**Robot vacuum and mop for homes with mixed floors**

**Who and why**
- Households with hard floors, rugs and pets want daily vacuuming and mopping without handling dirty water.
- Their main complaint is the dry strip left along the skirting board.
- Premium product: cleaning comes before cost. 300,000 a year.

**Targets**
- Goes under furniture 110 mm above the floor, and turns round in a 400 mm gap.
- At most 6 kg.
- Mops to within 12 mm of a wall on its right.
- Rugs stay dry: wet cleaning parts rise at least 8 mm. Dry brushes can be kept out of spills.
- Crosses sills of 20 mm.
- Drives at 0.25 m/s or more.
- At least 17 kPa suction, 180 ml of dust and 100 ml of clean water. It carries home more dirty water than it lays down.
- 14.4 V, 110 W at full power, for 40 minutes.
- The blower must not drone through the body.
- Everything that gets dirty comes out without tools.
- Household appliance safety to IEC 60335.

**Fits our docking station**
- Charging: two rear pads, 31 x 10.5 mm, 104 mm between centres, 79 mm above the floor; 16.4 V, 9.5 A.
- Water filling: rear port of 17.5 mm on the centre line, 30 mm above the floor.
- Holding: two rear pockets, 24 x 17.5 mm, starting 14 mm each side of the centre line and 21.5 mm up.
- From below, measured from the body's middle: drain 143 mm behind and 55 mm right; dust suction 29 mm behind and 91 mm right.

**Making**
- We are a household appliance maker and mould our own plastics.
- No mould may have more than two slides.
- Assembly is by hand with power screwdrivers.

**Design reasoning**

**What the floor plan allows**

The 400 mm gap decides the outline. A square-cornered body 353 mm wide has its corners 250 mm from the middle, so it needs 500 mm to turn. A round body needs only its diameter. I take a radius of 175.5 mm and set the bumper 2 mm forward, which makes 353 mm overall.

Height decides where the lidar goes. The lid's top is at 96 mm, and a lidar is 20 mm tall. On the roof it would reach 116 mm and fail under the furniture. I put it inside, 128 mm ahead of the middle, behind a visor whose ends lie about level with it on both sides. It therefore sees a half circle and nothing behind. The robot has to turn to look back, and I accept that. The bumper's rim, at 98 mm, is then the highest point.

**Reaching the wall with a wet roller**

Two spinning pads would be simple, but they carry their dirt until they get home. A roller can be rinsed and wrung on every turn: sixteen spouts wet it, and a stainless scraper standing 1 mm into the pile presses the dirty water into a tray. I choose a roller of 44 mm diameter and 175 mm length.

It lies 93 mm behind the middle, where the round shell is only 149 mm from the centre line. A fixed roller would end more than 26 mm inside the widest flank, far beyond the 12 mm allowed. So the whole mop slides out by 66 mm. Two small edge wheels then stand 200.4 mm out and the pile ends at 191, which leaves 9.4 mm at the wall. Drawn in, the rear edge wheel is about 2 mm inside the shell's outline.

The slider runs on two 4 mm rods. A 12-tooth pinion of module 1 moves 37.7 mm per turn, so a 60 rpm motor needs about two seconds. A wall must not break this drive, so the rack is sprung and can give 8 mm. Its spring rate is about 0.56 N/mm, compressed by 9.5 to 17.5 mm: 5.3 to 9.8 N, against the motor's peak of 11 N.

An eccentric cam lifts the mop by 9 mm. The pressing spring gives 3.1 N on the floor and 5 N when lifted. With about 4 N of weight and 0.5 N of water in the pile, the cam sees 9.5 N x 5.25 mm = 0.050 N m; its motor is rated at 0.06. Lifted, the hood's top is at 64.5 mm, 0.5 mm below the slider.

The roller motor sits inside the roller, in a closed tube behind a lip seal. Its 0.25 N m is 11 N at the pile, more than the estimated 7.6 N of floor pressure can drag. The scraper's drag comes on top and is to be tested.

**Getting over a sill**

I design for 24 mm, to have something in hand over the brief's 20. The bumper's chin is at 25.8 mm, and two ramps lead the edge down to the caster.

Each drive wheel is 72 mm across. An RS-385 motor drives it through 12:48, 12:48 and 12:45, together 60:1. At 80 rpm that is 0.30 m/s. The gear case is also the suspension arm: 58.8 mm long, dropping 28 degrees. That saves a separate arm and its bearings.

To roll up a 24 mm edge with all 52 N on the drive wheels takes 52 x 0.0339 = 1.76 N m. Two wheels at their current limit give 1.8. That is thin, and rubber alone may slip on the edge. So each hub carries a folding toothed lever. One tread lug is left out, so that the sill's edge finds the tooth and drags the lever out, about 10 mm past the tyre. At that longer reach the torque gives only 39 N for both wheels, and with the vessels full the caster carries just 52 x 2.4 / 118 = 1 N. So each wheel's limit must rise to 1.5 N m for the climb, a quarter above the bare 52 x 0.046 / 2 = 1.2, since the two wheels seldom share the weight evenly; gear strength and motor heat are to be worked out.

The arm spring pulls 21 N at 27 mm, which is 21 x 27 / 58.8 = 9.6 N at the tyre. A stronger one would raise the body and take pressure off the mop.

**Keeping the nose down**

Both water vessels have to be in the tail, beside the station's ports. With them full, I estimate the centre of mass only 2.4 mm ahead of the axle. Three steel plates over the caster, 212 g at 127 mm, move it forward by about 5 mm. Without them the robot would sit back when the mop lifts with both vessels full.

**Dirt, air and brushes**

The main brush lies across the middle, and its mouth opens straight up into the bin, so the dirt's path is short. Its deck swings about its own motor and a cam lifts the brush by 7 mm. The side brush rises 5 mm. All three lifts use the same design of cam and the same micro motor.

The blower stands at the left rear in a rubber cup. Its three ears float in grommets on shoulder screws, so nothing hard joins it to the chassis. Full suction on the bin's emptying window is 19.5 kPa x 22 x 17 mm = 7.3 N, so that flap is 2 mm thick, while the inlet flap is 1 mm.

**Materials and moulds**

At this volume nearly everything is moulded. The outer shells are PC-ABS, and the chassis, which surrounds the battery, is the V0 grade. So is the bottom cover, since a plain one would close the battery's bay with plastic that can burn on. Arms, hubs, wheel housings and the mop frame are glass-filled nylon for stiffness. The motors' pinions, the cams and the roller's bush are acetal, which runs without grease. The lift yoke is die-cast zinc; scraper, straps and weights are stamped.

The two-slide rule shapes the outside. A grille of 98 holes on a round wall must draw in one direction, so the rear side walls are separate from the upper shell. Their holes are all parallel, and one slide clears them. Mouldings have 0.6 degrees of draft. Where core and cavity shut on each other over a height, the faces lean 4 degrees.

**Wiring, assembly and service**

The pack lies ahead of the axle with the main board over it, its plugs along the edges. The mop's hoses and leads bow out over the mop frame's left end as it slides. The shell's leads have loops, so its front can be held up 100 mm while they are plugged in.

Gearboxes are built aside. Arms and brush deck drop into open saddles in the chassis, and the housings and straps close them. Then come lidar, blower, pumps, mop frame, board, walls, bumper and upper shell. Battery and bottom cover go in from below.

The owner lifts the lid off its magnets for the bin, presses a latch for the dirty water box, and pulls off the mop's end cover to slide the roller out. Tray and brush guard unclip.

**Check against the brief**

- Height 98 mm, turning circle about 357 mm over the visor's ends with the mop in: met.
- Mass 5.3 kg: met.
- Gap at the wall 9.4 mm: met.
- Mop lift 9 mm: met. Brushes rise 7 and 5 mm, enough for shallow spills: met.
- Sill: the chin clears it, but at today's torque the lever stalls: missed. The climb is to be tested.
- Speed 0.30 m/s: met.
- Suction: the blower is rated at 19.5 kPa; leakage is to be tested.
- Dust about 215 ml: met.
- Clean water: the tank holds 110 ml up to its overflow, but its level sensor, centred 77.5 mm above the floor, stops the station's filling at about 110 x 6.7 / 14.8 = 50 ml: missed. For 100 ml it must switch at 84.3 mm, where its 16 mm body would meet the deck, so a shorter sensor is needed.
- Dirty water: the box holds an estimated 150 ml, but its level sensor, centred 49 mm above the floor, stops the pumps before it is full. Filled to there it holds at most 150 x 27.7 / 42.7 = 97 ml, more than today's 50 ml of clean water, but less than the 100 ml that the brief asks for: missed. The sensor must sit higher, with the dirty water inlet above it, so that nothing siphons back to the tray, and the air outlet above both. As 110 ml stands 42.7 x 110 / 150 = 31 mm deep, only 11 mm is left under the roof for both ports: their fit is to be checked, and a filling test is to set the heights.
- Running time 83.5 Wh / 110 W = 45 minutes: met with a new pack. Below 88% of its capacity it misses the 40 minutes; whether an aged pack must reach them, which takes a larger one, is for the buyer to say.
- Station interfaces: pads 31 x 10.5 mm, 79 up and 103.2 apart, which is 0.8 less than asked but little beside their width; port 17.5 mm, 30 up; pockets 24 x 17.5 mm, 14 out and 21.5 up; drain 143 mm behind and 55 right, dust suction 29 and 91: met.
- Slides: at most two, as on the dirty water box, one behind and one in front: met.
- Tool-free cleaning: missed for the side brush, which is held by one screw, and for the scraper, caster, tail roller and drive wheels, which stay in. Bin, dirty water box, tray, roller and main brush come out by hand. Side brush, caster and tail roller must become snap-in parts; their catches, and the pull that frees them, are to be worked out. Whether the drive wheels and scraper may be wiped in place is for the buyer to say.
- Noise and IEC 60335: to be tested. Cost: not costed.

The weak spots are grip and balance. With the mop pressing, I estimate only 13 N on the right wheel, and 2.4 mm of forward balance is little. Both are to be tested early, on wet tiles and ramps. The slope at which the tail drops is to be worked out first, and may call for heavier plates.

Still missing from the model below:
- needed before release: climbing torque, both water sensors, dirty water inlet and air outlet, snap-in parts
- waiting for the buyer: drive wheels, scraper, running time with an aged pack

design.py (build123d, millimetres) builds the pieces and their assembly, and ends with product, the parts list, where each made piece names the folder of its shop programs. Its other words: bodies: what moves as one, the first standing still; joins: how the copies of a body hold; joints: a tree, each at 0 in the pose drawn; stops: copies that meet at the end of a range; couples: gears, screws, belts and cables; followers: pushed along until they touch; rolls: how it runs on the floor; springs: their two ends; cables: drawn only; order: each copy with the way it comes from, and how far; show: about six seconds of the product at work; along: threaded on before the wire is fixed; limbs: a latch, tab or flap that bends as part of its piece; yearly: how many are made in a year; spec: the ratings, loads, sizes and flows of such a product; drives: what moves each axis; tools: tool points with their payload. Part 1 of 5:

FILE: design.py
"""Round robot vacuum with a roller mop that slides out to the right. x is forward, y to the left."""
from functools import cache
from math import acos, atan2, cos, degrees, hypot, pi, radians, sin, sqrt, tan

from build123d import *


# Mouldings
WALL, TALL_WALL, SIDE_WALL, DRAFT = 2.5, 3.3, 3.6, 0.6  # a tall wall is drafted on both sides, so it starts thicker
SLOPE = tan(radians(DRAFT))
SHUT_OFF = 4  # the lean of an edge along which cavity and core shut on each other
CORNER, SMALL_CORNER, FOOT = 1.4, 1, 0.8  # inside radii: about half the wall, and less at the foot of ribs and posts
PILOT, CLEAR, BOSS = 2.5, 3.2, 6.4  # for thread-forming screws 2.9
SMALL_PILOT, SMALL_CLEAR, SMALL_BOSS = 1.9, 2.5, 5  # for thread-forming screws 2.2

# Body
R = 175.5
BASE, FLOOR, SEAM, BAND_TOP = 18.5, 21, 69, 89.3
SHOULDER, RIM_TOP, RIM_R, RIB_PITCH = 91, 93.6, 167, 2
DECK_LOW, DECK, DECK_SEAT, MAGNET_Z = 88.5, 92.1, 89.9, 91  # under the lid
BODY_END = -6  # where the rear walls end, behind the bumper
REAR_FLOOR_R, FRONT_R, FRONT_RIM_R = 171.4, 167.9, 169.7
REAR_HALF, WINDOW_HALF = 74, 28.7  # charging band and dirty water box; dock window
PAD_Y, PAD_Z, PAD_W, PAD_H = 52, 79.1, 31, 10.5
PAD_T, PAD_TAB, TAB_W, TAB_NECK = 0.5, 5.5, 4, 0.6
GATE_Y, GATE_RECESS, GATE_LIP = 40, (4, 0.7), 1  # the carrier's gate is sunk in its lower edge, behind a lip
GRILLE_COLUMNS, GRILLE_ROWS, GRILLE_PITCH, GRILLE_HOLE, GRILLE_Z = 7, 8, (5.1, 5.3), 2.7, 42.6
RIGHT_GRILLE = -98.4
LEFT_GRILLE = 124  # exhaust
WALL_BOSS_R, RIGHT_WALL_BOSSES, LEFT_WALL_BOSSES = 167.6, (-96, -147), (96, 135, 147)
SHELL_RIBS = [((88, 97), (134, 97)), ((104, 84), (104, 129)), ((86, 112), (122, 112)), ((50, 146), (72, 146))]  # on both sides
SKIRT_X = 81  # where the shell's skirts begin, behind the bumper
SHELL_POSTS = [(80, 97), (80, -97), (-137, 81.3), (-137, -81.3)]
BELLY, COVER_LOW, COVER_SEAT, BRUSH_RECESS = 17.5, 14, 20.8, (56, 16.1)
RAMP_Y, RAMP_LOW, NOSE_X = 25, 5, 165.6
CHIN, CHIN_ANGLE = (173.1, 25.8), 47  # the bumper's edge is raised over a sill of 24
TAIL_X, TAIL_Z, TAIL_D, TAIL_HALF = -146, 12.5, 8, 5.6  # roller under the tail
COVER_SCREWS = [(32, -45), (32, 20), (107, 36), (107, -31), (126, 88), (85, 76), (-84, 141), (28, -94)]
COVER_BOSS, COVER_CLEAR, COVER_PLAY = 9, 3.9, 1  # boss, screw and head all have the play that two large mouldings need
FLOOR_RIBS = [((112, 71), (112, 90)), ((112, 78), (140, 78)), ((90, 78), (98, 78)), ((97, 62), (106, 62)), ((118, 23), (118, 53)), ((32, -70), (32, -51)), ((32, -39), (32, 14)),
              ((21, -12), (44, -12)), ((21, -62), (44, -62)), ((-80, 122), (-83, 135)), ((-102, 108), (-121, 112))]

# Lid and button trim
LID_R, LID_LOW, LID_EDGE, LID_TOP, DIMPLE_R, DIMPLE_DEPTH = 164.5, 92.5, 93.8, 96, 27, 2.2
TRIM_X, TRIM_ARM, TRIM_W, TRIM_TOP, MIC_R, TRIM_SCREW_R = 100.3, 39, 12.4, 96.6, 30.6, 18
TRIM_ARMS = (60, 180, 300)
MAGNETS, LID_PEGS = [(55, 122), (55, -122), (-70, 138), (-70, -138)], [(10, 140), (10, -140)]
BUTTON_BOARD_R, BUTTON_BOARD_TOP, BOARD_T = 36, 86, 1.6
SWITCH_AT, SWITCH_Z = (55, 94), 87.1

# Bumper
BUMPER_X, BUMPER_END, BUMPER_TOP, BUMPER_TRAVEL, BUMPER_YAW, FLANK_PLAY = 2, 4, 98, 4, 0.7, 0.75
SIDE_WINDOW, SIDE_WINDOW_SIZE, SIDE_WINDOW_Z = -77.3, (46, 34.5), 47.8
VISOR_HALF, VISOR_Z, VISOR_BULGE = 124, (45, 67), 6
CAMERA_HALF, CAMERA_Z, CAMERA_SCREWS = 30, (72, 84), [(148, 20), (148, -20)]
BUMPER_POSTS, TONGUE_TOP = [(154, 36), (154, -36), (93, 130), (93, -130)], 23.4
BUMPER_SPRING_X, BUMPER_SPRING_Z, FLAG_AT = (139, 165), 32, (153, 55)

# Gearboxes: the motor's face is z = 0 and the gears lie in a row along x
FINE, COARSE, PINION_TEETH, CLUSTER_TEETH, SHIFT = 0.6, 0.8, 12, 48, 0.3
WHEEL_TEETH, SIDE_TEETH, BRUSH_TEETH, BRUSH_PINION_TEETH = 45, 24, 33, 19
STAGE = FINE * (PINION_TEETH + CLUSTER_TEETH) / 2
ARM = 2 * STAGE + COARSE * (PINION_TEETH + WHEEL_TEETH) / 2
SIDE_LINE = 2 * STAGE + COARSE * (PINION_TEETH + SIDE_TEETH) / 2
BRUSH_LINE = STAGE + COARSE * (BRUSH_PINION_TEETH + BRUSH_TEETH) / 2
CASE_FLOOR, MOTOR_SEAT, CASE_R, CASE_HIGH, BRUSH_CASE_HIGH, LID_T = 2, 1.5, 18, 17.8, 12.5, 2.4
LAYER_1, LAYER_2, LAYER_3 = (3, 6), (6.7, 10.2), (11, 17)
CASE_TOP, BRUSH_CASE_TOP = CASE_HIGH + LID_T, BRUSH_CASE_HIGH + LID_T
MOTOR_D, MOTOR_SHAFT, MOTOR_SCREWS = 27.7, 2.3, [(0, 8), (0, -8)]
SHORT_CAN, LONG_CAN = 32.6, 37.8
WHEEL_CASE = [(0, 0, CASE_R), (ARM, 0, 22)]
SIDE_CASE = [(0, 0, CASE_R), (2 * STAGE, 0, CASE_R), (SIDE_LINE, 0, 13.5), (2 * STAGE, 0, CASE_R)]
BRUSH_CASE = [(0, 0, CASE_R), (STAGE, 0, CASE_R), (BRUSH_LINE, 0, 16.6), (STAGE, 0, CASE_R)]
WHEEL_CASE_SCREWS = [(-14.2, 0), (43, 18.5), (43, -18.5)]
SIDE_CASE_SCREWS = [(-14.2, 0), (23, 17.4), (49, -14.2)]
BRUSH_CASE_SCREWS = [(-14.2, 0), (30, 16), (30, -16)]

# Drive wheels
WHEEL_R, HUB_R, TYRE_Z, LUGS = 36, 30, (21.5, 39.5), 20
CASE_Y, DROP, COLLAR_D, TRUNNION_D = 112.5, 28, 33, 7
SPRING_Y, SPRING_LUG, SPRING_POST_D, STOP_Y = 120, 27, 5, 128.5
SPRING_BAR_X, SPRING_BAR, SPRING_WAY = -24, 3.6, 8.6  # the bar that the spring hooks round, and the slot in the roof above it
HOUSING_Y, HOUSING_STEP, HOUSING_X, HOUSING_R, HOUSING_TOP, HOUSING_T, HOUSING_CORNER = 108, (44.5, 139.5), (-43, 81), 163.5, 85.4, 3.2, 5
HOUSING_BOSSES = [((-34.8, 163.7), (-33.7, 158.6)), ((38, 103.5), (38, 109)), ((85.7, 113), (80, 113))]  # and their webs' ends
PLUNGER_X, LOBE_R, LOBE = 14, 20.05, (84, 110, 119)  # the lobe's start, the end of its top and of its ramp
DROP_SWITCH_AT = (ARM - PLUNGER_X, STOP_Y, 65.5)  # the plunger stands over the arm's pivot
LEVER_PIVOT, LEVER_FOLD, LEVER_SWING, LEVER_L, LEVER_W, LEVER_T = (10, 21), 168, 37, 26.4, 8, 3
LEVER_Z, LEVER_SPRING_L, LEVER_SPRING_WAY, LEVER_STOP_D, TREAD_GAP = TYRE_Z[1] + 0.4, 22, 247, 4.5, 123  # the tread is open at the folded lever's tooth

# Caster, lidar, battery, board, floor sensors
CASTER_X, CASTER_TRAIL, CASTER_R, CASTER_WELL_R, CASTER_ROOF, CASTER_BOSS_TOP = 125, 7, 12, 25, 36, 43
LIDAR_Z, LIDAR_SCREWS = 48, [(CASTER_X + 3, 20.5), (CASTER_X + 3, -20.5)]
WEIGHT, WEIGHT_T, WEIGHT_PLATES, WEIGHT_Z, WEIGHT_SCREWS = (99, 156, -28, 28, 4), 3, 3, CASTER_ROOF + WALL, [(146, 23), (146, -23)]
BAY, BAY_ROOF, BAY_T = (46.3, 94.7, -62.7, 62.7), 58, 3.2
PACK_SOCKET, PACK_BLADES = (80, 88, 44), (81.6, 84, 86.4)  # from x to x, and its foot; x of its blades
PACK_PAD, PACK_PAD_T = (36, 100, 3), 3
BOARD_X, BOARD_HALF, BOARD_Z, BOARD_SCREWS = (36, 108), 80, 66.3, [(x, y) for x in (52, 89) for y in (-55, 55)]
BOARD_WING = (126, 29)  # the power plugs' corner reaches to this x, from this y
PLUGS = {  # upright on the main board: x, y, angle, pins
    "left wheel switch": (55, 75, 0, 2), "left wheel": (68, 75, 0, 6), "left drop": (82, 75, 0, 3), "air pump": (92, 75, 0, 2),
    "roller": (41, 61, 90, 2), "slide": (41, 49, 90, 6), "mop lift": (41, 37, 90, 2), "brush": (41, 28, 90, 2), "dosing pump": (41, 19, 90, 2), "dock": (41, 9, 90, 3),
    "tank level": (41, -1, 90, 3), "box level": (41, -11, 90, 3), "home": (41, -63, 90, 3), "right wheel": (70, -62, 0, 6),
    "speaker": (43, -75, 0, 2), "right wheel switch": (52, -75, 0, 2), "deck lift": (61, -75, 0, 2), "edge": (71, -75, 0, 3), "right drop": (82, -75, 0, 3), "side lift": (92, -75, 0, 2),
    "side brush": (101, -75, 0, 2), "carpet": (96, 22, 90, 3), "left bumper": (96, 12, 90, 3), "front left drop": (96, 2, 90, 3), "camera": (103, 20, 90, 6), "button": (103, 3, 90, 7),
    "lidar": (103, -12, 90, 4), "front right drop": (103, -23, 90, 3), "right bumper": (103, -33, 90, 3)}
POWER_PLUGS, BLOWER_PLUG = {"battery": 70.5, "power switch": 54, "charging": 38.5}, 44  # lying: their y at the wing's edge, and its x at the left edge
BUTTON_PLUG = (24, 0)  # on the button board
MODULE_AT, MODULE, SINK, SINK_FINS = (72, 0), (30, 30, 3), (38, 72, 11), 9
RADIO_SOCKET, ANTENNA, ANTENNA_AT = (-12.5, 3, 2), (25, 9, 0.2), (28, 147)  # the socket on the module; the antenna lies on the left wheel housing, away from metal and motor plugs
CLIFF_SENSORS, CLIFF_ROOF = [(159.5, 12, 90), (159.5, -12, 90), (60.5, 146.5, 0), (60.5, -146.5, 0)], 30.7
CARPET_SENSOR = (115, 62)
EDGE_SENSOR = (26.3, 58.3, 36, 58)

# Main brush and its deck
BRUSH_X, BRUSH_Z, BRUSH_R, DECK_R, DECK_Y, DECK_RIM, DECK_TILT = -14, 20, 20, 23.3, (-74, 80), 7, 24
PIVOT_X, PIVOT_Z = BRUSH_X + BRUSH_LINE * cos(radians(DECK_TILT)), BRUSH_Z + BRUSH_LINE * sin(radians(DECK_TILT))
PIVOT_Y, DECK_SWING = (-81.2, 101.6), [-1.6, 11]
GUARD_HOOKS, HOOK_Z, GUARD_CATCHES, LEDGE, BARB = (-52, 3, 58), (9.6, 11.6), (-40, 46), (11.1, 19.3), 0.8
LIP_T, LIP_Z = 1.2, (0.4, 5.7)
MOUTH, MOUTH_TOP, THROAT = (-23, -9, -33, 27), 51.5, (-26.5, -2.5, -36.5, 30.5)
CHIMNEY, BOOT_TOP = (THROAT[0], 3, *THROAT[2:]), 57.3
BRUSH_TUBE_Y, VANE_TWIST, BRUSH_SQUARE = (-64, 74), 34, 5.3

# Lifts: one micro gear motor and one eccentric cam each, which a fence stops at both ends
CAM_R, CAM_THROW, CAM_W, CAM_AT = 8.25, 5.25, 4, 4.5
MICRO_H, STRAP_HOLES = 10, 10
DECK_CAM, LIFT_PIN_X = (-10, -92, 38), -11.2
DECK_LIFT, SIDE_LIFT, MOP_LIFT = (-0.9, 6), (0, 5), (-1.5, 9)  # at the cam, lowest and highest; below 0, brush and roller follow a dip in the floor

# Side brush
SIDE_AT, SIDE_HEADING, SIDE_FACE = (110, -106), 252.5, 43.5
SIDE_GUIDE, SIDE_BUSH, SIDE_MOTOR_X, SIDE_MOTOR_Y = (-4, 23), 12, 37, 17.5  # the guide's bush stands so far above the gear case
SIDE_POST_TOP = SIDE_FACE + SIDE_BUSH + SIDE_LIFT[1] + 0.4
SIDE_ARM_Z, SIDE_ARM_CENTRE, SIDE_ARM_R, TUFT_HEADING, TUFT_L = 7.8, (17, -10), 20, -129, 66
SLEEVES, TUFT_ROLLS = [((25, -31.9), 10), ((26.6, -21), 4)], (17, -17)  # mouth and depth; the tufts spread apart

# Air path
WELL, WELL_LOW, WELL_T, DUCT_Y = (-41.6, 31.6, -77.8, 77.8), 56, 2.8, (81.1, 102.6)
WELL_BOSSES = [((22, -83.5), (22, -76.5)), ((37, 88), (30, 88)), ((-56, 109), (-56, 102)), ((6.5, -97), (0, -97))]
CHUTE, BRANCH_X, BIN, BIN_TOP, BIN_T, CHIMNEY_TOP = (WELL[0], -16, -104, -78), 1, (-38, 28, -73, 73), 90.2, 2, 68
FILTER_WINDOW, EMPTYING_WINDOW = (-29, 19, 65, 84), (-28.5, -6.5, 64.5, 81.5)
BLOWER_AT, BLOWER_R, BLOWER_Z, BLOWER_EARS, BLOWER_EAR_R = (-80, 97), 32, (23, 54), (35, 180, 308), 36.5
GROMMET_BORE, GROMMET_HOLE, GROMMET_D, GROMMET_FLANGE, GROMMET_H = 4, 6, 9, 1.5, 4.5  # rubber grommet 6 x 4 in each ear of the blower
MOUNT_SHOULDER, MOUNT_THREAD, MOUNT_HEAD = (4.2, 4.2), (2.9, 7), (7.5, 2)  # diameter and length on the screw through it
AIR_PUMP_AT, AIR_PUMP_EARS, EXHAUST_AT, PUMP_EARS, PUMP_EAR_Z, CRADLE_R = (105, 104), 135, (105, 78), 14, 28, 24

# Mop
MOP_BAY, MOP_BAY_END, OPENING_TOP = (-124.2, -46.5), 60, 66.5
ROLLER_X, ROLLER_R, ROLLER_Y, CORE_D, CORE_WALL = -93, 22, (-191, -16), 38, 2
HOOD_X, HOOD_TOP, HOOD_LOW, HOOD_Y, HOOD_RIBS = (-122.3, -54.7), 55.5, 20, (-194.5, -15), 19
COVER_Y, COVER_TOP, DISC_D, FACET = -199, 57.3, 30, (-113, 39)  # the rear corner is swept back from x, by degrees
EDGE_WHEELS, EDGE_WHEEL_Y, EDGE_WHEEL_Z, EDGE_WHEEL_D = (-107.5, -72), -196.7, (36.5, 48.7), 7.4
EDGE_PIN_Z = EDGE_WHEEL_Z[0] - 2.9
TRAY_X, TRAY_Z, SCRAPER_T = (-70, -54.7), (10.5, 31), 1.5
SCREEN_Z, SCREEN_T, TRAY_CLIPS, CLIP_X, CLIP_Z, TRAY_PEGS = 23.4, 1.6, (-135, -72), (-59, -57.5), 35.5, [(-64, -173), (-64, -26)]
PEG_SLOT = 1.4  # the inner peg's holes are this much longer than wide
TRAY_TABS, TAB_T = (TRAY_CLIPS[0] - 10, TRAY_CLIPS[1] + 10), 1.3
SCRAPER_SCREWS, NOZZLE_SCREWS, CAP_D = [(-60.5, -183), (-63, -163), (-62.5, -103), (-62.5, -50)], [(-109, -163), (-109, -45)], 10.4
NOZZLE_X, NOZZLE_FORKS, NOZZLE_EAR_Z, HOSE_Y, SUCTION_X, HOOKS = -84, 4, 49.6, -37, -66, (-106, -74)
CATCH_Y, CATCH, MOP_GUIDES = HOOD_Y[0] + 17, 1.3, (-105, -25)
ROLLER_MOTOR_Y, ROLLER_MOTOR_SCREWS, TUBE_D, LEAD_D, BUSH_EAR = -85.5, [(8.5, 0), (-8.5, 0)], 30.4, 1.3, (27.5, 135)
MOP_STROKE = 66
FRAME_Z, FRAME_SCREWS = (66.5, 69), [(-121, 86.5), (-48.5, 65), (-48.5, -120), (-130.2, -100)]
FRAME_FAR_HOLE = 3.9  # the two screws on the right locate the frame; the left holes leave room for the mouldings' scatter
SLIDER_X, SLIDER_Y, SLIDER_HALF, SLIDER_Z = (-104.6, -54.5), -86, 40, (65, 67.25)
RODS, ROD_Z, ROD_L, ROD_SEAT, ROD_BEARING = (-98.5, -60), 83.9, 156, 4.05, 4.25
LIFT_X, LIFT_POSTS, LIFT_POST_TOP = -89, 33, 73.75
PRESS_SPRING_AT = (-99.6, SLIDER_Y - 14)  # outboard of the cam's lobe, so that the hood rises level on its posts
SLIDE_MOTOR, RACK_X, RACK_MODULE, HOME_X = (-56, SLIDER_Y + 21), (-54, -49.5), 1, -79
RACK_Y, RACK_LOW, RACK_GIVE, RACK_SCREWS, RACK_SPRING_L = (-93, 31), 63.4, 8, [(-50.3, -81), (-50.3, 25)], 24
LEAD_WAY = (-70, -56, 66, 72)  # where the mop's leads go down through the frame
LIFT_AXIS_Z, SLIDE_AXIS_Z = SLIDER_Z[1] + MICRO_H / 2, 73.75

# Water
BOX_T, BOX_FRONT, BOX_TOP, BOX_LID, POCKET_Y, POCKET_Z, POCKET_BACK = 3, -128, 64, 66.2, (14.3, 38.7), (21.5, 39), -157
PORT_Z, PORT_D, LATCH_HALF, LATCH_SILL, LATCH_Z, LATCH_BACK, LATCH_TRAVEL = 30.3, 17.5, 15.5, 49, (53.5, 56.5), -161.5, 4.1
LATCH_SPRING_X, COUPLING_Y, COUPLING_Z, DRAIN_AT, STRAINER_Y = -165.5, 68, (50, 58), (-143, -55), 52  # dirty water comes in below the air outlet
RECESS_X, VALVE_X, VALVE_INLET, RINSE_AT, RINSE_D = -140.5, -131.5, 6.75, (-143.5, 61.5), 14
TANK_FRONT, TANK_R, TANK_HALF, TANK_EAR, TANK_TOP, TANK_CORNER, TANK_SCREWS = -106, 166.5, 76, 85.5, 86.4, 3.5, [(-113, 83), (-113, -83)]
DOSING_PUMP_AT, TANK_OUTLET, HOSE_D, OVERFLOW_AT, OVERFLOW_D, OVERFLOW_TOP = (-58, 142), (-127, 72), 4, (-114, 30), 5, TANK_TOP - 0.8
DRAIN_D, DRAIN_TOP, DRAIN_TRAVEL, BOX_SENSOR, TANK_SENSOR = 10, 23.8, 4, (-146.4, 49), (42, 77.5)  # the level sensors' middles
PORT_CREST = -R + 4.7  # the port is widest, parted and gated behind the box's wall
NIPPLE_D, NIPPLE_BORE, NIPPLE_L = 3.6, 2, 4.5  # for hose 3 x 4


# ---------------------------------------------------------------- sketches and features

def polar(r, angle, centre=(0, 0)):
    return centre[0] + r * cos(radians(angle)), centre[1] + r * sin(radians(angle))


def skin(z):
    """The body's radius at a height."""
    return R - (z - FLOOR) * SLOPE


def discs(d, *centres):
    with BuildSketch() as sketch:
        with Locations(*map(tuple, centres or [(0, 0)])):
            Circle(d / 2)
    return sketch.sketch


def ring(inner, outer, centre=(0, 0)):
    return discs(2 * outer, centre) - discs(2 * inner, centre)


def rect(x0, x1, y0, y1, r=0, grow=0):
    """A rectangle between its edges, with corners of radius r, grown all round."""
    w, h = abs(x1 - x0) + 2 * grow, abs(y1 - y0) + 2 * grow
    with BuildSketch() as sketch:
        with Locations(((x0 + x1) / 2, (y0 + y1) / 2)):
            RectangleRounded(w, h, r) if r else Rectangle(w, h)
    return sketch.sketch


def outline(*corners):
    """A polygon; a third number at a corner rounds it."""
    points = [c[:2] for c in corners]
    turning = sum(a[0] * b[1] - a[1] * b[0] for a, b in zip(points, points[1:] + points[:1]))
    with BuildSketch() as sketch:
        Polygon(*(points if turning > 0 else points[::-1]), align=None)
        for x, y, r in (c for c in corners if len(c) > 2):
            fillet(sketch.vertices().sort_by_distance((x, y, 0))[0], r)
    return sketch.sketch


def hull(circles, grow=0):
    """The outline round circles (x, y, r), listed anticlockwise."""
    circles = [(x, y, r + grow) for x, y, r in circles]
    pairs = list(zip(circles, circles[1:] + circles[:1]))
    normals = [degrees(atan2(b[1] - a[1], b[0] - a[0]) - acos((a[2] - b[2]) / hypot(b[0] - a[0], b[1] - a[1]))) for a, b in pairs]
    with BuildSketch() as sketch:
        with BuildLine():
            for (a, b), before, normal in zip(pairs, normals[-1:] + normals, normals):
                CenterArc(a[:2], a[2], before, (normal - before) % 360)
                Line(polar(a[2], normal, a), polar(b[2], normal, b))
        make_face()
    return sketch.sketch


def slot(a, b, w):
    return hull([(*a, w / 2), (*b, w / 2)])


def hexagon(flats):
    with BuildSketch() as sketch:
        RegularPolygon(flats / 2, 6, major_radius=False)
    return sketch.sketch


def d_bore(d, over_flat):
    return discs(d) & rect(-d, d, -d, over_flat - d / 2)


def gear(module, teeth, shift=0, driven=False):
    """Involute teeth of 20 degrees. A driving gear has a tooth toward +x, a driven one a gap toward -x."""
    pitch, pressure = module * teeth / 2, radians(20)
    base, tip, root = pitch * cos(pressure), pitch + module * (0.95 + shift), pitch - module * (1.25 - shift)
    involute = lambda r: tan(a := acos(min(base / r, 1))) - a
    half = lambda r: degrees(module * (pi / 2 + 2 * shift * tan(pressure) - 0.07) / (2 * pitch) + involute(pitch) - involute(r))
    start, step = max(base, root), 360 / teeth
    radii = (start, (start + tip) / 2, tip)
    edges = []
    for k in range(teeth):
        a = k * step + driven * (180 + step / 2)
        foot, heel = polar(root, a - half(start)), polar(root, a + half(start))
        rise, fall = [polar(r, a - half(r)) for r in radii], [polar(r, a + half(r)) for r in radii[::-1]]
        edges += [Edge.make_three_point_arc(*rise), Edge.make_line(rise[-1], fall[0]), Edge.make_three_point_arc(*fall), Edge.make_line(heel, polar(root, a + step - half(start)))]
        if start > root:
            edges += [Edge.make_line(foot, rise[0]), Edge.make_line(fall[-1], heel)]
    return Sketch([Face(Wire(edges))])


def prism(sketch, start, end, draft=DRAFT, axis="Z"):
    """A sketch drawn from start to end along an axis, narrowing on the way. Across Y its coordinates are x, z; across X they are y, z."""
    plane, sign = {"Z": (Plane.XY, 1), "Y": (Plane.XZ, -1), "X": (Plane.YZ, 1)}[axis]
    plane = plane.offset(sign * start)
    way, solids = plane.z_dir * (sign * (end - start)), []
    for face in sketch.faces():
        solid = Solid.extrude(plane * face, way)
        if draft:
            sides = [f for f in solid.faces() if abs(f.normal_at().dot(plane.z_dir)) < 0.5]
            solid = solid.draft(sides, Plane(plane.origin, z_dir=way), draft)
        solids.append(solid)
    return solids


def rounded(sketch, r):
    """A sketch with its outward corners rounded."""
    return Sketch([Face(face.outer_wire().offset_2d(-r).offset_2d(r)) for face in sketch.faces()])


def blunt_prism(sketch, start, end, r):
    """A prism along z with the edges of its far end rounded."""
    return [solid.fillet(r, solid.faces().sort_by(Axis.Z)[-1 if end > start else 0].edges()) for solid in prism(sketch, start, end)]


def wall_feet(part, level, axis=Axis.Z):
    """The inside corners in which walls meet the floor, or the roof, at a level along an axis."""
    height = lambda face: face.center(CenterOf.BOUNDING_BOX).dot(axis.direction) - level
    levels = [face for face in part.faces().filter_by(axis) if abs(height(face)) < 0.01]
    way = levels[0].normal_at().dot(axis.direction)
    walls = {edge for face in part.faces() if height(face) * way > 0.01 for edge in face.edges()}
    return ShapeList(edge for face in levels for edge in face.edges() if edge in walls)


def pad(sketch, start, end, draft=DRAFT, axis="Z"):
    add(prism(sketch, start, end, draft, axis))


def pocket(sketch, start, end, draft=DRAFT, axis="Z"):
    remove(prism(sketch, start, end, draft, axis))


def remove(solids):
    add(solids, mode=Mode.SUBTRACT)


def holes(d, centres, start, end, axis="Z"):
    """Cored holes with their mouths at start; deep ones along z are drafted."""
    pocket(discs(d, *centres), start, end, DRAFT * (axis == "Z" and abs(end - start) > 3), axis)


def seat(d, centres, mouth, end, axis="Z", draft=DRAFT):
    """A hole that grips: a drafted lead-in, then a land of 2.8 mm without draft."""
    land = end - 2.8 * (1 if end > mouth else -1)
    pocket(discs(d + 2.2 * tan(radians(draft)) * abs(land - mouth), *centres), mouth, land, draft, axis)
    pocket(discs(d, *centres), land, end, 0, axis)


def spigot(d, foot, tip):
    """A pin that is gripped: a land of 2.8 mm without draft, then a drafted lead-in."""
    land = foot + 2.8 * (1 if tip > foot else -1)
    pad(discs(d), foot, land, 0)
    pad(discs(d), land, tip)


def spun(*profile):
    """A profile (r, z) revolved about z."""
    return Solid.revolve(Plane.XZ * outline(*profile).face(), 360, Axis.Z)


def turned(solids, angle, centre=(0, 0)):
    return [Pos(*centre) * Rot(Z=angle) * solid for solid in solids]


def webbed_bosses(bosses, start, end):
    """Screw bosses (centre, foot), each tied to a wall by a web."""
    for centre, foot in bosses:
        pad(discs(BOSS, centre) + slot(centre, foot, 1.8), start, end)
    holes(PILOT, [centre for centre, _ in bosses], start, end)


def hollow_posts(centres, d, top):
    """Tall screw posts on the chassis, cored from below."""
    pad(discs(d, *centres), FLOOR, top)
    pocket(discs(d - 4, *centres), BELLY, top - 9)
    holes(PILOT, centres, top, top - 10)


def feet_near(part, spots):
    """The whole foot of each wall, rib or post that stands nearest to a spot on the chassis's floor."""
    feet = wall_feet(part, FLOOR)
    loops = [Wire.combine(feet).sort_by_distance((x, y, FLOOR))[0] for x, y in spots]
    return [edge for edge in feet if any(loop.distance_to(edge @ 0.5) < 0.01 for loop in loops)]


def sunk_holes(centres):
    """Screw holes in the deck, with the heads below the lid."""
    holes(6.2, centres, DECK, DECK_SEAT)
    holes(CLEAR, centres, DECK_LOW, DECK_SEAT)


def spring_seat(x, y, way, foot):
    """An upright with a pocket, open above, for the end of a bumper spring that lies toward way."""
    pad(rect(x - 2 * way, x + 2 * way, y - 5, y + 5), foot, BUMPER_SPRING_Z + 4)
    pocket(rect(x, x + 3 * way, y - 3.3, y + 3.3), BUMPER_SPRING_Z + 5, BUMPER_SPRING_Z - 3.1)


def cradle(place, drop=0):
    """The seat of a micro gear motor whose shaft points along the place's +x; it stands on a floor that lies drop lower."""
    bosses = [(-4.5, STRAP_HOLES), (-4.5, -STRAP_HOLES)]
    solids = prism(discs(7.8, *bosses), -drop, MICRO_H) + prism(rect(0.05, 1.45, -4, 4) + rect(-25.45, -24.05, -3, 3), -drop, 2.2)
    if drop:
        solids += prism(rect(-24.5, 0.5, -1, 1), -drop, 0)
    add([place * s for s in solids])
    remove([place * s for s in prism(discs(SMALL_PILOT, *bosses), MICRO_H, max(-drop, -3))])


def cam_reach(lift):
    """From a cam's shaft to the face that it lifts, as drawn."""
    return CAM_R - sum(lift) / 2


def cam_angle(lift, rise=0):
    """How far the lobe has turned from the far side."""
    return degrees(acos((sum(lift) / 2 - rise) / CAM_THROW))


def cam_fence(lift):
    """From a cam's shaft to the fence that it meets at both ends of its lift."""
    return CAM_R - sqrt(CAM_THROW**2 - (lift[1] - lift[0]) ** 2 / 4)


def switch_boss(place, floor):
    """Under the ear of an optical switch that stands on a floor of this thickness."""
    x, y, z = point(place, *SWITCH_EAR)
    pad(discs(SMALL_BOSS, (x, y)), z, z + SWITCH_BOSS)
    holes(SMALL_PILOT, [(x, y)], z + SWITCH_BOSS, z - floor)


def nose_outline(post, d, way):
    """A nose on a spring's post, toward way, behind which the hook lies."""
    return Pos(*post) * Rot(Z=way) * rect(0, d / 2 + 1.4, -d / 4 - 0.3, d / 4 + 0.3)


def nose_core(post, d, way, start, nose):
    """The steel that comes through the plate to form the nose's underside."""
    beyond_post = prism(Pos(*post) * Rot(Z=way) * rect(d / 2 - 0.15, d + 2, -d, d), start, nose)
    return prism(nose_outline(post, d, way), nose, start, -SHUT_OFF)[0].intersect(*beyond_post)


def spring_post(post, d, way, start, foot, nose, top):
    pad(discs(d, post), foot, top)
    pad(nose_outline(post, d, way), nose, top)
    pad(nose_outline(post, d, way), nose, foot, -SHUT_OFF)
    remove(nose_core(post, d, way, start, nose))


def other_hand(part):
    with BuildPart() as mirrored:
        add(part.mirror(Plane.XZ))
    return mirrored.part


# ---------------------------------------------------------------- where the units lie

SIDE_ORIGIN = polar(-SIDE_LINE, SIDE_HEADING, SIDE_AT)
SIDE_BOX = Pos(*SIDE_ORIGIN, SIDE_FACE) * Rot(Z=SIDE_HEADING) * Rot(X=180)
SIDE_CRADLE = Pos(SIDE_MOTOR_X, SIDE_MOTOR_Y, 0) * Rot(Z=90) * Rot(X=180)  # on the side brush's gear case
WHEEL_BOXES = [Location(Plane((ARM, s * CASE_Y, WHEEL_R), x_dir=(-1, 0, 0), z_dir=(0, s, 0))) for s in (1, -1)]  # left, right
BRUSH_BOX = Location(Plane((PIVOT_X, DECK_Y[1], PIVOT_Z), x_dir=(BRUSH_X - PIVOT_X, 0, BRUSH_Z - PIVOT_Z), z_dir=(0, 1, 0)))
DECK_CRADLE = Pos(DECK_CAM[0] + CAM_AT, DECK_CAM[1], DECK_CAM[2] - MICRO_H / 2) * Rot(Z=180)
LIFT_CRADLE = Pos(LIFT_X + CAM_AT, SLIDER_Y, SLIDER_Z[1]) * Rot(Z=180)
SLIDE_CRADLE = Pos(*SLIDE_MOTOR, SLIDE_AXIS_Z - MICRO_H / 2)
PAD_ANGLE = degrees(atan2(PAD_Y, sqrt(R**2 - PAD_Y**2)))


def point(place, x=0, y=0, z=0):
    return [round(v, 4) for v in (place * Pos(x, y, z)).position]


def both(points):
    """Points on the left, then their mirror images on the right."""
    return [(x, s * y) for s in (1, -1) for x, y in points]


SIDE_POST = point(SIDE_BOX, *SIDE_GUIDE)[:2]
SIDE_ANVIL = [point(SIDE_BOX * SIDE_CRADLE, CAM_AT, dy)[:2] for dy in (-6.5, cam_fence(SIDE_LIFT) + 1.42, 9.5)]  # its end, its fence, its other end
BLOWER_SCREWS = [polar(BLOWER_EAR_R, a, BLOWER_AT) for a in BLOWER_EARS]
PUMP_SCREWS = [(DOSING_PUMP_AT[0], DOSING_PUMP_AT[1] + s * PUMP_EARS) for s in (-1, 1)] + [polar(s * PUMP_EARS, AIR_PUMP_EARS, AIR_PUMP_AT) for s in (-1, 1)]
WALL_SCREWS = [polar(WALL_BOSS_R, a) for a in RIGHT_WALL_BOSSES + LEFT_WALL_BOSSES]
HOUSING_SCREWS = both([centre for centre, _ in HOUSING_BOSSES])
TRIM_SCREWS = [polar(TRIM_SCREW_R, a, (TRIM_X, 0)) for a in TRIM_ARMS]
MICROPHONES = [polar(MIC_R, a, (TRIM_X, 0)) for a in TRIM_ARMS]
STOP_POSTS = both([(0, STOP_Y)])
LIFT_POST_AT = [(LIFT_X, SLIDER_Y + s * LIFT_POSTS) for s in (-1, 1)]
BUMPER_SWITCHES = [Pos(*at, FLOOR) for at in both([FLAG_AT])]
HOME_SWITCH = Pos(HOME_X, SLIDER_Y - SLIDER_HALF - 1, FRAME_Z[1]) * Rot(Z=90)
SWITCH_EAR, SWITCH_BOSS = (-5, 9), 2.4


# ---------------------------------------------------------------- outer shells

def grille(angle):
    """The holes of a staggered grille in the side wall."""
    du, dz = GRILLE_PITCH
    centres = [((i - (n - 1) / 2) * du, GRILLE_Z + (k - (m - 1) / 2) * dz)
               for n, m in ((GRILLE_COLUMNS, GRILLE_ROWS), (GRILLE_COLUMNS - 1, GRILLE_ROWS - 1)) for i in range(n) for k in range(m)]
    return turned(prism(discs(GRILLE_HOLE, *centres), R + 2, R - 4.4, 0, "X"), angle)


def mop_opening(start=-R - 5, end=-110):
    x0, x1 = MOP_BAY
    lean = (OPENING_TOP - 10) * SLOPE
    return prism(outline((x0 - lean, 10), (x1 + lean, 10), (x1, OPENING_TOP, 7), (x0, OPENING_TOP, 6)), start, end, 0, "Y")


def side_wall(side, bosses, grille_angle):
    arc = ring(R - SIDE_WALL, R) & rect(-2 * R, BODY_END, side * (REAR_HALF + 0.1), side * 2 * R)
    inner = R - SIDE_WALL + (SEAM - 0.1 - FLOOR) * SLOPE
    with BuildPart() as wall:
        pad(arc, BASE, FLOOR, 0)
        pad(arc, FLOOR, SEAM - 0.1)
        pad(ring(inner, inner + 1.4) & rect(-2 * R, BODY_END - 2, side * (REAR_HALF + 7), side * 2 * R), SEAM - 0.1, SEAM + 2.4, 2)  # tongue
        webbed_bosses([(polar(WALL_BOSS_R, a), polar(R - 2.5, a)) for a in bosses], FLOOR, FLOOR + 9)
        remove(grille(grille_angle))
    return wall.part


def make_right_wall():
    with BuildPart() as wall:
        add(side_wall(-1, RIGHT_WALL_BOSSES, RIGHT_GRILLE))
        remove(mop_opening())
    return wall.part


def make_left_wall():
    return side_wall(1, LEFT_WALL_BOSSES, LEFT_GRILLE)


@cache
def shell_body():
    """The upper shell's outside: a band with a bevelled rim behind, a smaller rim inside the bumper."""
    with BuildPart() as body:
        add(spun((0, SEAM), (skin(SEAM), SEAM), (skin(SHOULDER), SHOULDER), (RIM_R, RIM_TOP), (RIM_R - 4, RIM_TOP), (RIM_R - 5, DECK), (0, DECK)))
        pocket(rect(BODY_END, 2 * R, -2 * R, 2 * R) - discs(2 * FRONT_RIM_R), SEAM, RIM_TOP + 1, -DRAFT)
    return body.part


def band_notch():
    """The opening for the charging band."""
    lean = (BAND_TOP - SEAM + 5) * SLOPE
    return prism(outline((-REAR_HALF - lean, SEAM - 5), (REAR_HALF + lean, SEAM - 5), (REAR_HALF, BAND_TOP, 3), (-REAR_HALF, BAND_TOP, 3)), -R - 1, -150, 0, "X")


def skirt_gaps():
    """Behind the bumper the shell is open at both flanks and for the camera. The edges lean, and thin the band's ends from inside."""
    top, r = SHOULDER + 0.2, skin(SEAM) - WALL - 0.4
    gaps = ring(RIM_R - 1.8, r) & Sketch([rect(BODY_END - 0.5, SKIRT_X, s * 140, s * R) for s in (1, -1)] + [rect(RIM_R - 10, R, -CAMERA_HALF - 1, CAMERA_HALF + 1)])
    under_rim = spun((0, SEAM), (R, SEAM), (R, BAND_TOP - 0.1), (r + 0.2, BAND_TOP - 0.1), (RIM_R - 0.4, SHOULDER + 0.1), (0, SHOULDER + 0.1))
    return [solid.intersect(under_rim)[0] for solid in prism(gaps, top, SEAM - 1, -SHUT_OFF)]


def band_outline(grow=0):
    half = REAR_HALF + grow
    return outline((-half, SEAM - 5), (half, SEAM - 5), (half, BAND_TOP + grow, 3), (-half, BAND_TOP + grow, 3))


def make_upper_shell():
    inner, rim_slope = skin(SEAM) - WALL, (RIM_TOP - SHOULDER) / (skin(SHOULDER) - RIM_R)
    with BuildPart() as shell:
        add(shell_body())
        hollow = spun((0, SEAM), (inner + 1.4, SEAM), (inner + 1.4, SEAM + 2.7), (inner, SEAM + 2.7), (inner - 0.2, BAND_TOP - 0.1),
                      (RIM_R - 0.4, SHOULDER + 0.1), (RIM_R - 2, SHOULDER + 0.1), (RIM_R - 5, DECK_LOW), (0, DECK_LOW))
        skirts = ring(RIM_R - 1, R) & Sketch([rect(SKIRT_X - 1, R, s * CAMERA_HALF, s * R) for s in (1, -1)])  # behind the bumper
        remove(hollow.cut(*prism(skirts, DECK, SEAM - 1)))
        remove(skirt_gaps())
        # notch for the charging band, and the legs that it is welded to
        remove(band_notch())
        legs = [rect(-R, 0, s * a, s * b) for s in (1, -1) for a, b in ((22, 34), (63, 72))]
        pad(ring(inner - 2.2, inner) & Sketch(legs), BAND_TOP + 1.2, SEAM + 3)
        pad(Sketch() + [slot(a, b, 2.2) for rib in SHELL_RIBS for a, b in (both(rib)[:2], both(rib)[2:])], SHOULDER + 0.3, DECK_LOW - 8)
        # openings for the bin and for the power switch
        pocket(rect(*WELL, 4, -WELL_T), DECK_LOW, DECK, -DRAFT)
        pad(rect(EMPTYING_WINDOW[0] - 1.8, EMPTYING_WINDOW[1] + 1.8, WELL[2] + 0.4, WELL[2] + WELL_T), DECK_LOW, FLAP_Z + FLAP[1] / 2 + 0.4)  # lintels behind the bin's gaskets
        pad(rect(FILTER_WINDOW[0] - 0.8, FILTER_WINDOW[1] + 0.8, WELL[3] - WELL_T, WELL[3] - 0.4), DECK_LOW, FILTER_WINDOW[3] + 0.8)
        x, y = SWITCH_AT
        pad(rect(x - 11.5, x + 11.5, y - 8.5, y + 8.5, 3, 2), DECK_LOW, SWITCH_Z - 2, 0)
        pocket(rect(x - 11.5, x + 11.5, y - 8.5, y + 8.5, 1), DECK, SWITCH_Z)
        pocket(rect(x - 9.6, x + 9.6, y - 6.45, y + 6.45), SWITCH_Z - 2, SWITCH_Z, 0)
        # seats of the lid's magnets and pegs, the button board and the camera
        pad(discs(10.6, *MAGNETS), DECK_LOW, MAGNET_Z - 4.6, 0)
        holes(6.05, MAGNETS, MAGNET_Z - 3, MAGNET_Z)
        holes(9.6, MAGNETS, DECK, MAGNET_Z)
        pad(discs(8.6, *TRIM_SCREWS), DECK_LOW, BUTTON_BOARD_TOP, 0)
        holes(5.3, TRIM_SCREWS + LID_PEGS, DECK, BUTTON_BOARD_TOP)
        holes(3, MICROPHONES, DECK_LOW, DECK)
        holes(13, [(TRIM_X, 0)], DECK_LOW, DECK)  # for the key's spring
        pad(discs(BOSS, *CAMERA_SCREWS), DECK_LOW, CAMERA_Z[1] - 1)
        holes(PILOT, CAMERA_SCREWS, CAMERA_Z[1] - 1, DECK - 1.1)
        sunk_holes(SHELL_POSTS + STOP_POSTS + [centre for centre, _ in WELL_BOSSES])
        # fine ribs run fore and aft over the bevel
        r0, r1 = RIM_R + 0.3, skin(SHOULDER) - 0.5
        z0, z1 = RIM_TOP - 0.3 * rim_slope, SHOULDER + 0.5 * rim_slope
        count = int(r0 / RIB_PITCH)
        comb = Sketch([rect(-R, R, k * RIB_PITCH - 0.45, k * RIB_PITCH + 0.45) for k in range(-count, count + 1)])
        remove(spun((r0, z0 - 0.25), (r1, z1 - 0.25), (r1 + 0.3, z1 + 1), (r0 - 0.2, z0 + 1)).intersect(Compound(prism(comb, SHOULDER - 1, RIM_TOP + 2, 0))))
    return shell.part


def band_blank():
    """The ring from which the three pieces of the charging band are cut."""
    low, top, back = SEAM + 0.1, BAND_TOP - 0.1, skin(SEAM) - WALL
    return spun((back - (BAND_TOP + 1.2 - low) * SLOPE, low), (skin(low), low), (skin(top), top), (back - 1.3 * SLOPE, top))


def band_piece(y0, y1):
    return prism(band_outline(-0.1) & rect(y0, y1, SEAM + 0.1, DECK), -R - 1, -150, 0, "X")


def make_dock_window():
    with BuildPart() as window:
        add(band_blank())
        add(band_piece(-WINDOW_HALF + 0.1, WINDOW_HALF - 0.1), mode=Mode.INTERSECT)
    return window.part


def contact_place(side):
    return Rot(Z=180 - side * PAD_ANGLE) * Pos(sqrt(skin(PAD_Z) ** 2 - (PAD_W / 2) ** 2) - PAD_T, 0, PAD_Z) * Rot(Z=90) * Rot(X=90)


def make_charging_contact():
    """A plated pad with a solder tab bent back from its lower edge."""
    y = -PAD_H / 2
    with BuildPart() as contact:
        pad(rect(-PAD_W / 2, PAD_W / 2, y, -y, 1.5), 0, PAD_T, 0)
        root = y - TAB_NECK
        tab = (ring(PAD_T, 2 * PAD_T, (root, -PAD_T)) & rect(root - 2, root, -PAD_T, 2)) + rect(root, y, 0, PAD_T) + rect(root - 2 * PAD_T, root - PAD_T, -PAD_TAB, -PAD_T)
        pad(tab, -TAB_W / 2, TAB_W / 2, 0, "X")
    return contact.part


def carrier_place(side):
    return Pos(contact_place(side).position)


def gate_recess(side):
    """It is open inward and downward, so that the gate's vestige stays clear of the dirty water box."""
    (wide, deep), y = GATE_RECESS, side * GATE_Y
    back = -sqrt((skin(SEAM) - GATE_LIP) ** 2 - (GATE_Y + wide / 2) ** 2)
    return prism(rect(back, 0, y - wide / 2, y + wide / 2), 0, SEAM + 0.1 + deep, 0)[0]


def make_left_carrier():
    home = carrier_place(1).inverse()
    with BuildPart() as carrier:
        add(home * band_blank())
        add([home * s for s in band_piece(WINDOW_HALF + 0.1, R)], mode=Mode.INTERSECT)
        recess = prism(rect(-PAD_W / 2, PAD_W / 2, -PAD_H / 2, PAD_H / 2, 1.5), PAD_T, 3, 0) + [make_charging_contact()]
        for solid in recess:
            remove(home * contact_place(1) * solid)
        remove(home * gate_recess(1))
    return carrier.part


def make_right_carrier():
    return other_hand(make_left_carrier())


def trim_outline(grow=0):
    with BuildSketch() as star:
        add([slot((0, 0), polar(TRIM_ARM - TRIM_W / 2, a), TRIM_W + 2 * grow) for a in TRIM_ARMS])
        fillet(star.vertices().sort_by_distance((0, 0, 0))[:3], 9 - grow)
    return Pos(TRIM_X, 0) * star.sketch


def dimple():
    """A shallow spherical dish round the button trim."""
    ball = (DIMPLE_R**2 + DIMPLE_DEPTH**2) / (2 * DIMPLE_DEPTH)
    with BuildPart() as dish:
        with BuildSketch(Plane.XZ):
            add(discs(2 * ball, (0, LID_TOP - DIMPLE_DEPTH + ball)) & rect(3, DIMPLE_R + 3, LID_LOW, LID_TOP + 1))
        revolve(axis=Axis.Z)
    return Pos(TRIM_X, 0) * dish.part

def make_lid():
    with BuildPart() as lid:
        add(spun((0, LID_LOW), (LID_R - 4, LID_LOW), (LID_R - 2.5, LID_EDGE), (LID_R - 1.2, LID_EDGE), (LID_R, LID_EDGE + 1), (LID_R, LID_TOP - 0.4), (LID_R - 0.4, LID_TOP), (0, LID_TOP)))
        remove(dimple())
        pocket(trim_outline(0.6), LID_TOP + 1, DECK)
        pad(discs(9, *MAGNETS), LID_LOW, MAGNET_Z, 0)
        holes(6.05, MAGNETS, MAGNET_Z, MAGNET_Z + 3)
        pad(discs(4.8, *LID_PEGS), LID_LOW, DECK_LOW)
        holes(2, LID_PEGS, DECK_LOW, LID_LOW)
    return lid.part


def make_button_trim():
    with BuildPart() as trim:
        pad(trim_outline(), DECK, TRIM_TOP)
        chamfer(trim.faces().sort_by(Axis.Z)[-1].edges(), 0.3)
        pocket(trim_outline(-1.6), DECK, TRIM_TOP - 1.7)
        pad(discs(SMALL_BOSS, *TRIM_SCREWS), TRIM_TOP - 1.7, BUTTON_BOARD_TOP)
        holes(SMALL_PILOT, TRIM_SCREWS, BUTTON_BOARD_TOP, TRIM_TOP - 1.7)
        holes(1.3, MICROPHONES, TRIM_TOP - 2, TRIM_TOP)
    return trim.part


def side_window():
    """The bevelled opening through which the edge sensor looks."""
    w, h = SIDE_WINDOW_SIZE
    frame = lambda x, grow, top: Plane.YZ.offset(x) * rect(-w / 2 - grow, w / 2 + grow, SIDE_WINDOW_Z - h / 2 - grow, SIDE_WINDOW_Z + h / 2 + top, 1.5).face().outer_wire()
    return turned([Solid.make_loft([frame(R - 6, -1.2, 0), frame(R + 1, 4.2, 0.8)], True)], SIDE_WINDOW, (BUMPER_X, 0))


def visor_opening():
    return prism(rect(-VISOR_HALF, VISOR_HALF, *VISOR_Z, 4), R + 5, 110, DRAFT, "X")


def camera_opening():
    return prism(rect(-CAMERA_HALF, CAMERA_HALF, *CAMERA_Z, 4), R + 5, R - 5, DRAFT, "X")


@cache
def bumper_ring():
    """The bumper's section all round: a lip at the foot, a step at the seam, a round top edge."""
    inner = lambda z: R - 3.9 + (z - FLOOR) * SLOPE
    return Pos(BUMPER_X, 0) * spun((inner(FLOOR), BASE), (R - 0.8, BASE), (R, BASE + 1), (R, FLOOR + 1.5), (skin(FLOOR + 2) - 0.4, FLOOR + 2), (skin(SEAM) - 0.4, SEAM - 0.3),
                                   (skin(SEAM) - 0.6, SEAM), (skin(BUMPER_TOP) - 0.6, BUMPER_TOP, 0.5), (inner(BUMPER_TOP), BUMPER_TOP, 0.5), (inner(FLOOR), FLOOR))


def chin(drop=0):
    """What lies under the slope of the nose."""
    x, z = CHIN[0], CHIN[1] - drop
    return outline((x - (z - 10) / tan(radians(CHIN_ANGLE)), 10), (x, z), (R + 10, z), (R + 10, 10))


def chin_cut():
    """Under the bumper's nose, with a notch for each of the chassis's ramps."""
    notches = Sketch([rect(NOSE_X, R + 5, y - 3.9, y + 3.9) for y in (-RAMP_Y, RAMP_Y)])
    return prism(chin(), -70, 70, 0, "Y") + prism(notches, CHIN[1], 10, -SHUT_OFF)


def make_bumper():
    """It gives backward, and a knock on a flank turns it about its front posts; the two flags tell left from right."""
    inside = discs(2 * R - 5, (BUMPER_X, 0))
    with BuildPart() as bumper:
        add(bumper_ring())
        ends = outline((BUMPER_END + 8, BASE), (2 * R, BASE), (2 * R, BUMPER_TOP + 0.2), (BUMPER_END + 0.9, BUMPER_TOP + 0.2, 3.5), (BUMPER_END, FLOOR))
        add(prism(ends, -2 * R, 2 * R, 0, "Y"), mode=Mode.INTERSECT)
        remove(side_window() + visor_opening() + camera_opening())
        # tongues with slots for the chassis's posts, seats for the springs, flags for the switches
        for (x, y), play in zip(BUMPER_POSTS, (0.15, 0.15, FLANK_PLAY, FLANK_PLAY)):
            window = rect(x - BOSS / 2 - 0.15, x + BUMPER_TRAVEL + BOSS / 2 + 0.15, y - BOSS / 2 - play, y + BOSS / 2 + play, BOSS / 2)
            pad((rect(x - 7, R, y - 7 - play, y + 7 + play, 3) & inside) - window, FLOOR, TONGUE_TOP, 0)
        for side in (1, -1):
            y = side * BUMPER_POSTS[0][1]
            spring_seat(BUMPER_SPRING_X[1], y, -1, TONGUE_TOP)
            pad(Sketch([rect(BUMPER_SPRING_X[1] + 1, R, y + dy - 1, y + dy + 1) & inside for dy in (-3.9, 3.9)]), TONGUE_TOP, BUMPER_SPRING_Z)  # gussets
            pad(rect(FLAG_AT[0] - 1, R, side * FLAG_AT[1] - 0.8, side * FLAG_AT[1] + 0.8) & inside, FLOOR, FLOOR + 8)
        for solid in chin_cut():
            remove(solid)
    return bumper.part


def make_visor():
    """The lidar's window: flush in front, proud of the bumper at its ends."""
    with BuildPart() as visor:
        pad(discs(2 * (R + VISOR_BULGE), (BUMPER_X - VISOR_BULGE, 0)) - discs(2 * (R - 2), (BUMPER_X, 0)), VISOR_Z[0] - 1, VISOR_Z[1] + 1, 0)
        add(visor_opening(), mode=Mode.INTERSECT)
    return visor.part


def make_camera_window():
    with BuildPart() as window:
        add(bumper_ring())
        add(camera_opening(), mode=Mode.INTERSECT)
    return window.part


# ---------------------------------------------------------------- chassis

def edge_sensor_opening():
    return prism(rect(*EDGE_SENSOR, 1.5), -FRONT_R, -153.2, DRAFT, "Y")


def wall_panel():
    """A shallow panel in the inner wall, behind the gap at the bumper's right end."""
    return [prism(rect(-2, 8, 35, 68, 1), -FRONT_R - 1, -FRONT_R + 3, DRAFT, "Y")[0].cut(*prism(discs(2 * FRONT_R - 0.8), FLOOR, SEAM))]


def cliff_outline(grow):
    return Sketch([Pos(x, y) * Rot(Z=a) * rect(-6.5, 6.5, -4, 4, 0.5 + max(grow, 0), grow) for x, y, a in CLIFF_SENSORS])


def deck_opening(grow=0):
    """The floor is open for the brush deck and its motor."""
    x0, x1, x2, y0, y1, y2 = -42.8 - grow, 19.5 + grow, 41.5 + grow, DECK_Y[0] - 3.3 - grow, 33 - grow, 97.3 + grow
    return outline((x0, y0), (x1, y0), (x1, y1), (x2, y1), (x2, y2), (x0, y2))


def battery_way():
    """A slot in the bay's end wall for the socket that the pack slides on to, and a tapered rebate at its inner edge."""
    (x0, x1, foot), top = PACK_SOCKET, BAY_ROOF + BAY_T + 1
    return prism(rect(x0, x1, BAY[3] - 0.8, BAY[3] + BAY_T + 1), top, foot) + prism(rect(x0 + 0.1, x1 - 0.1, BAY[3] - 1, BAY[3] - 0.1), foot, top, -SHUT_OFF)
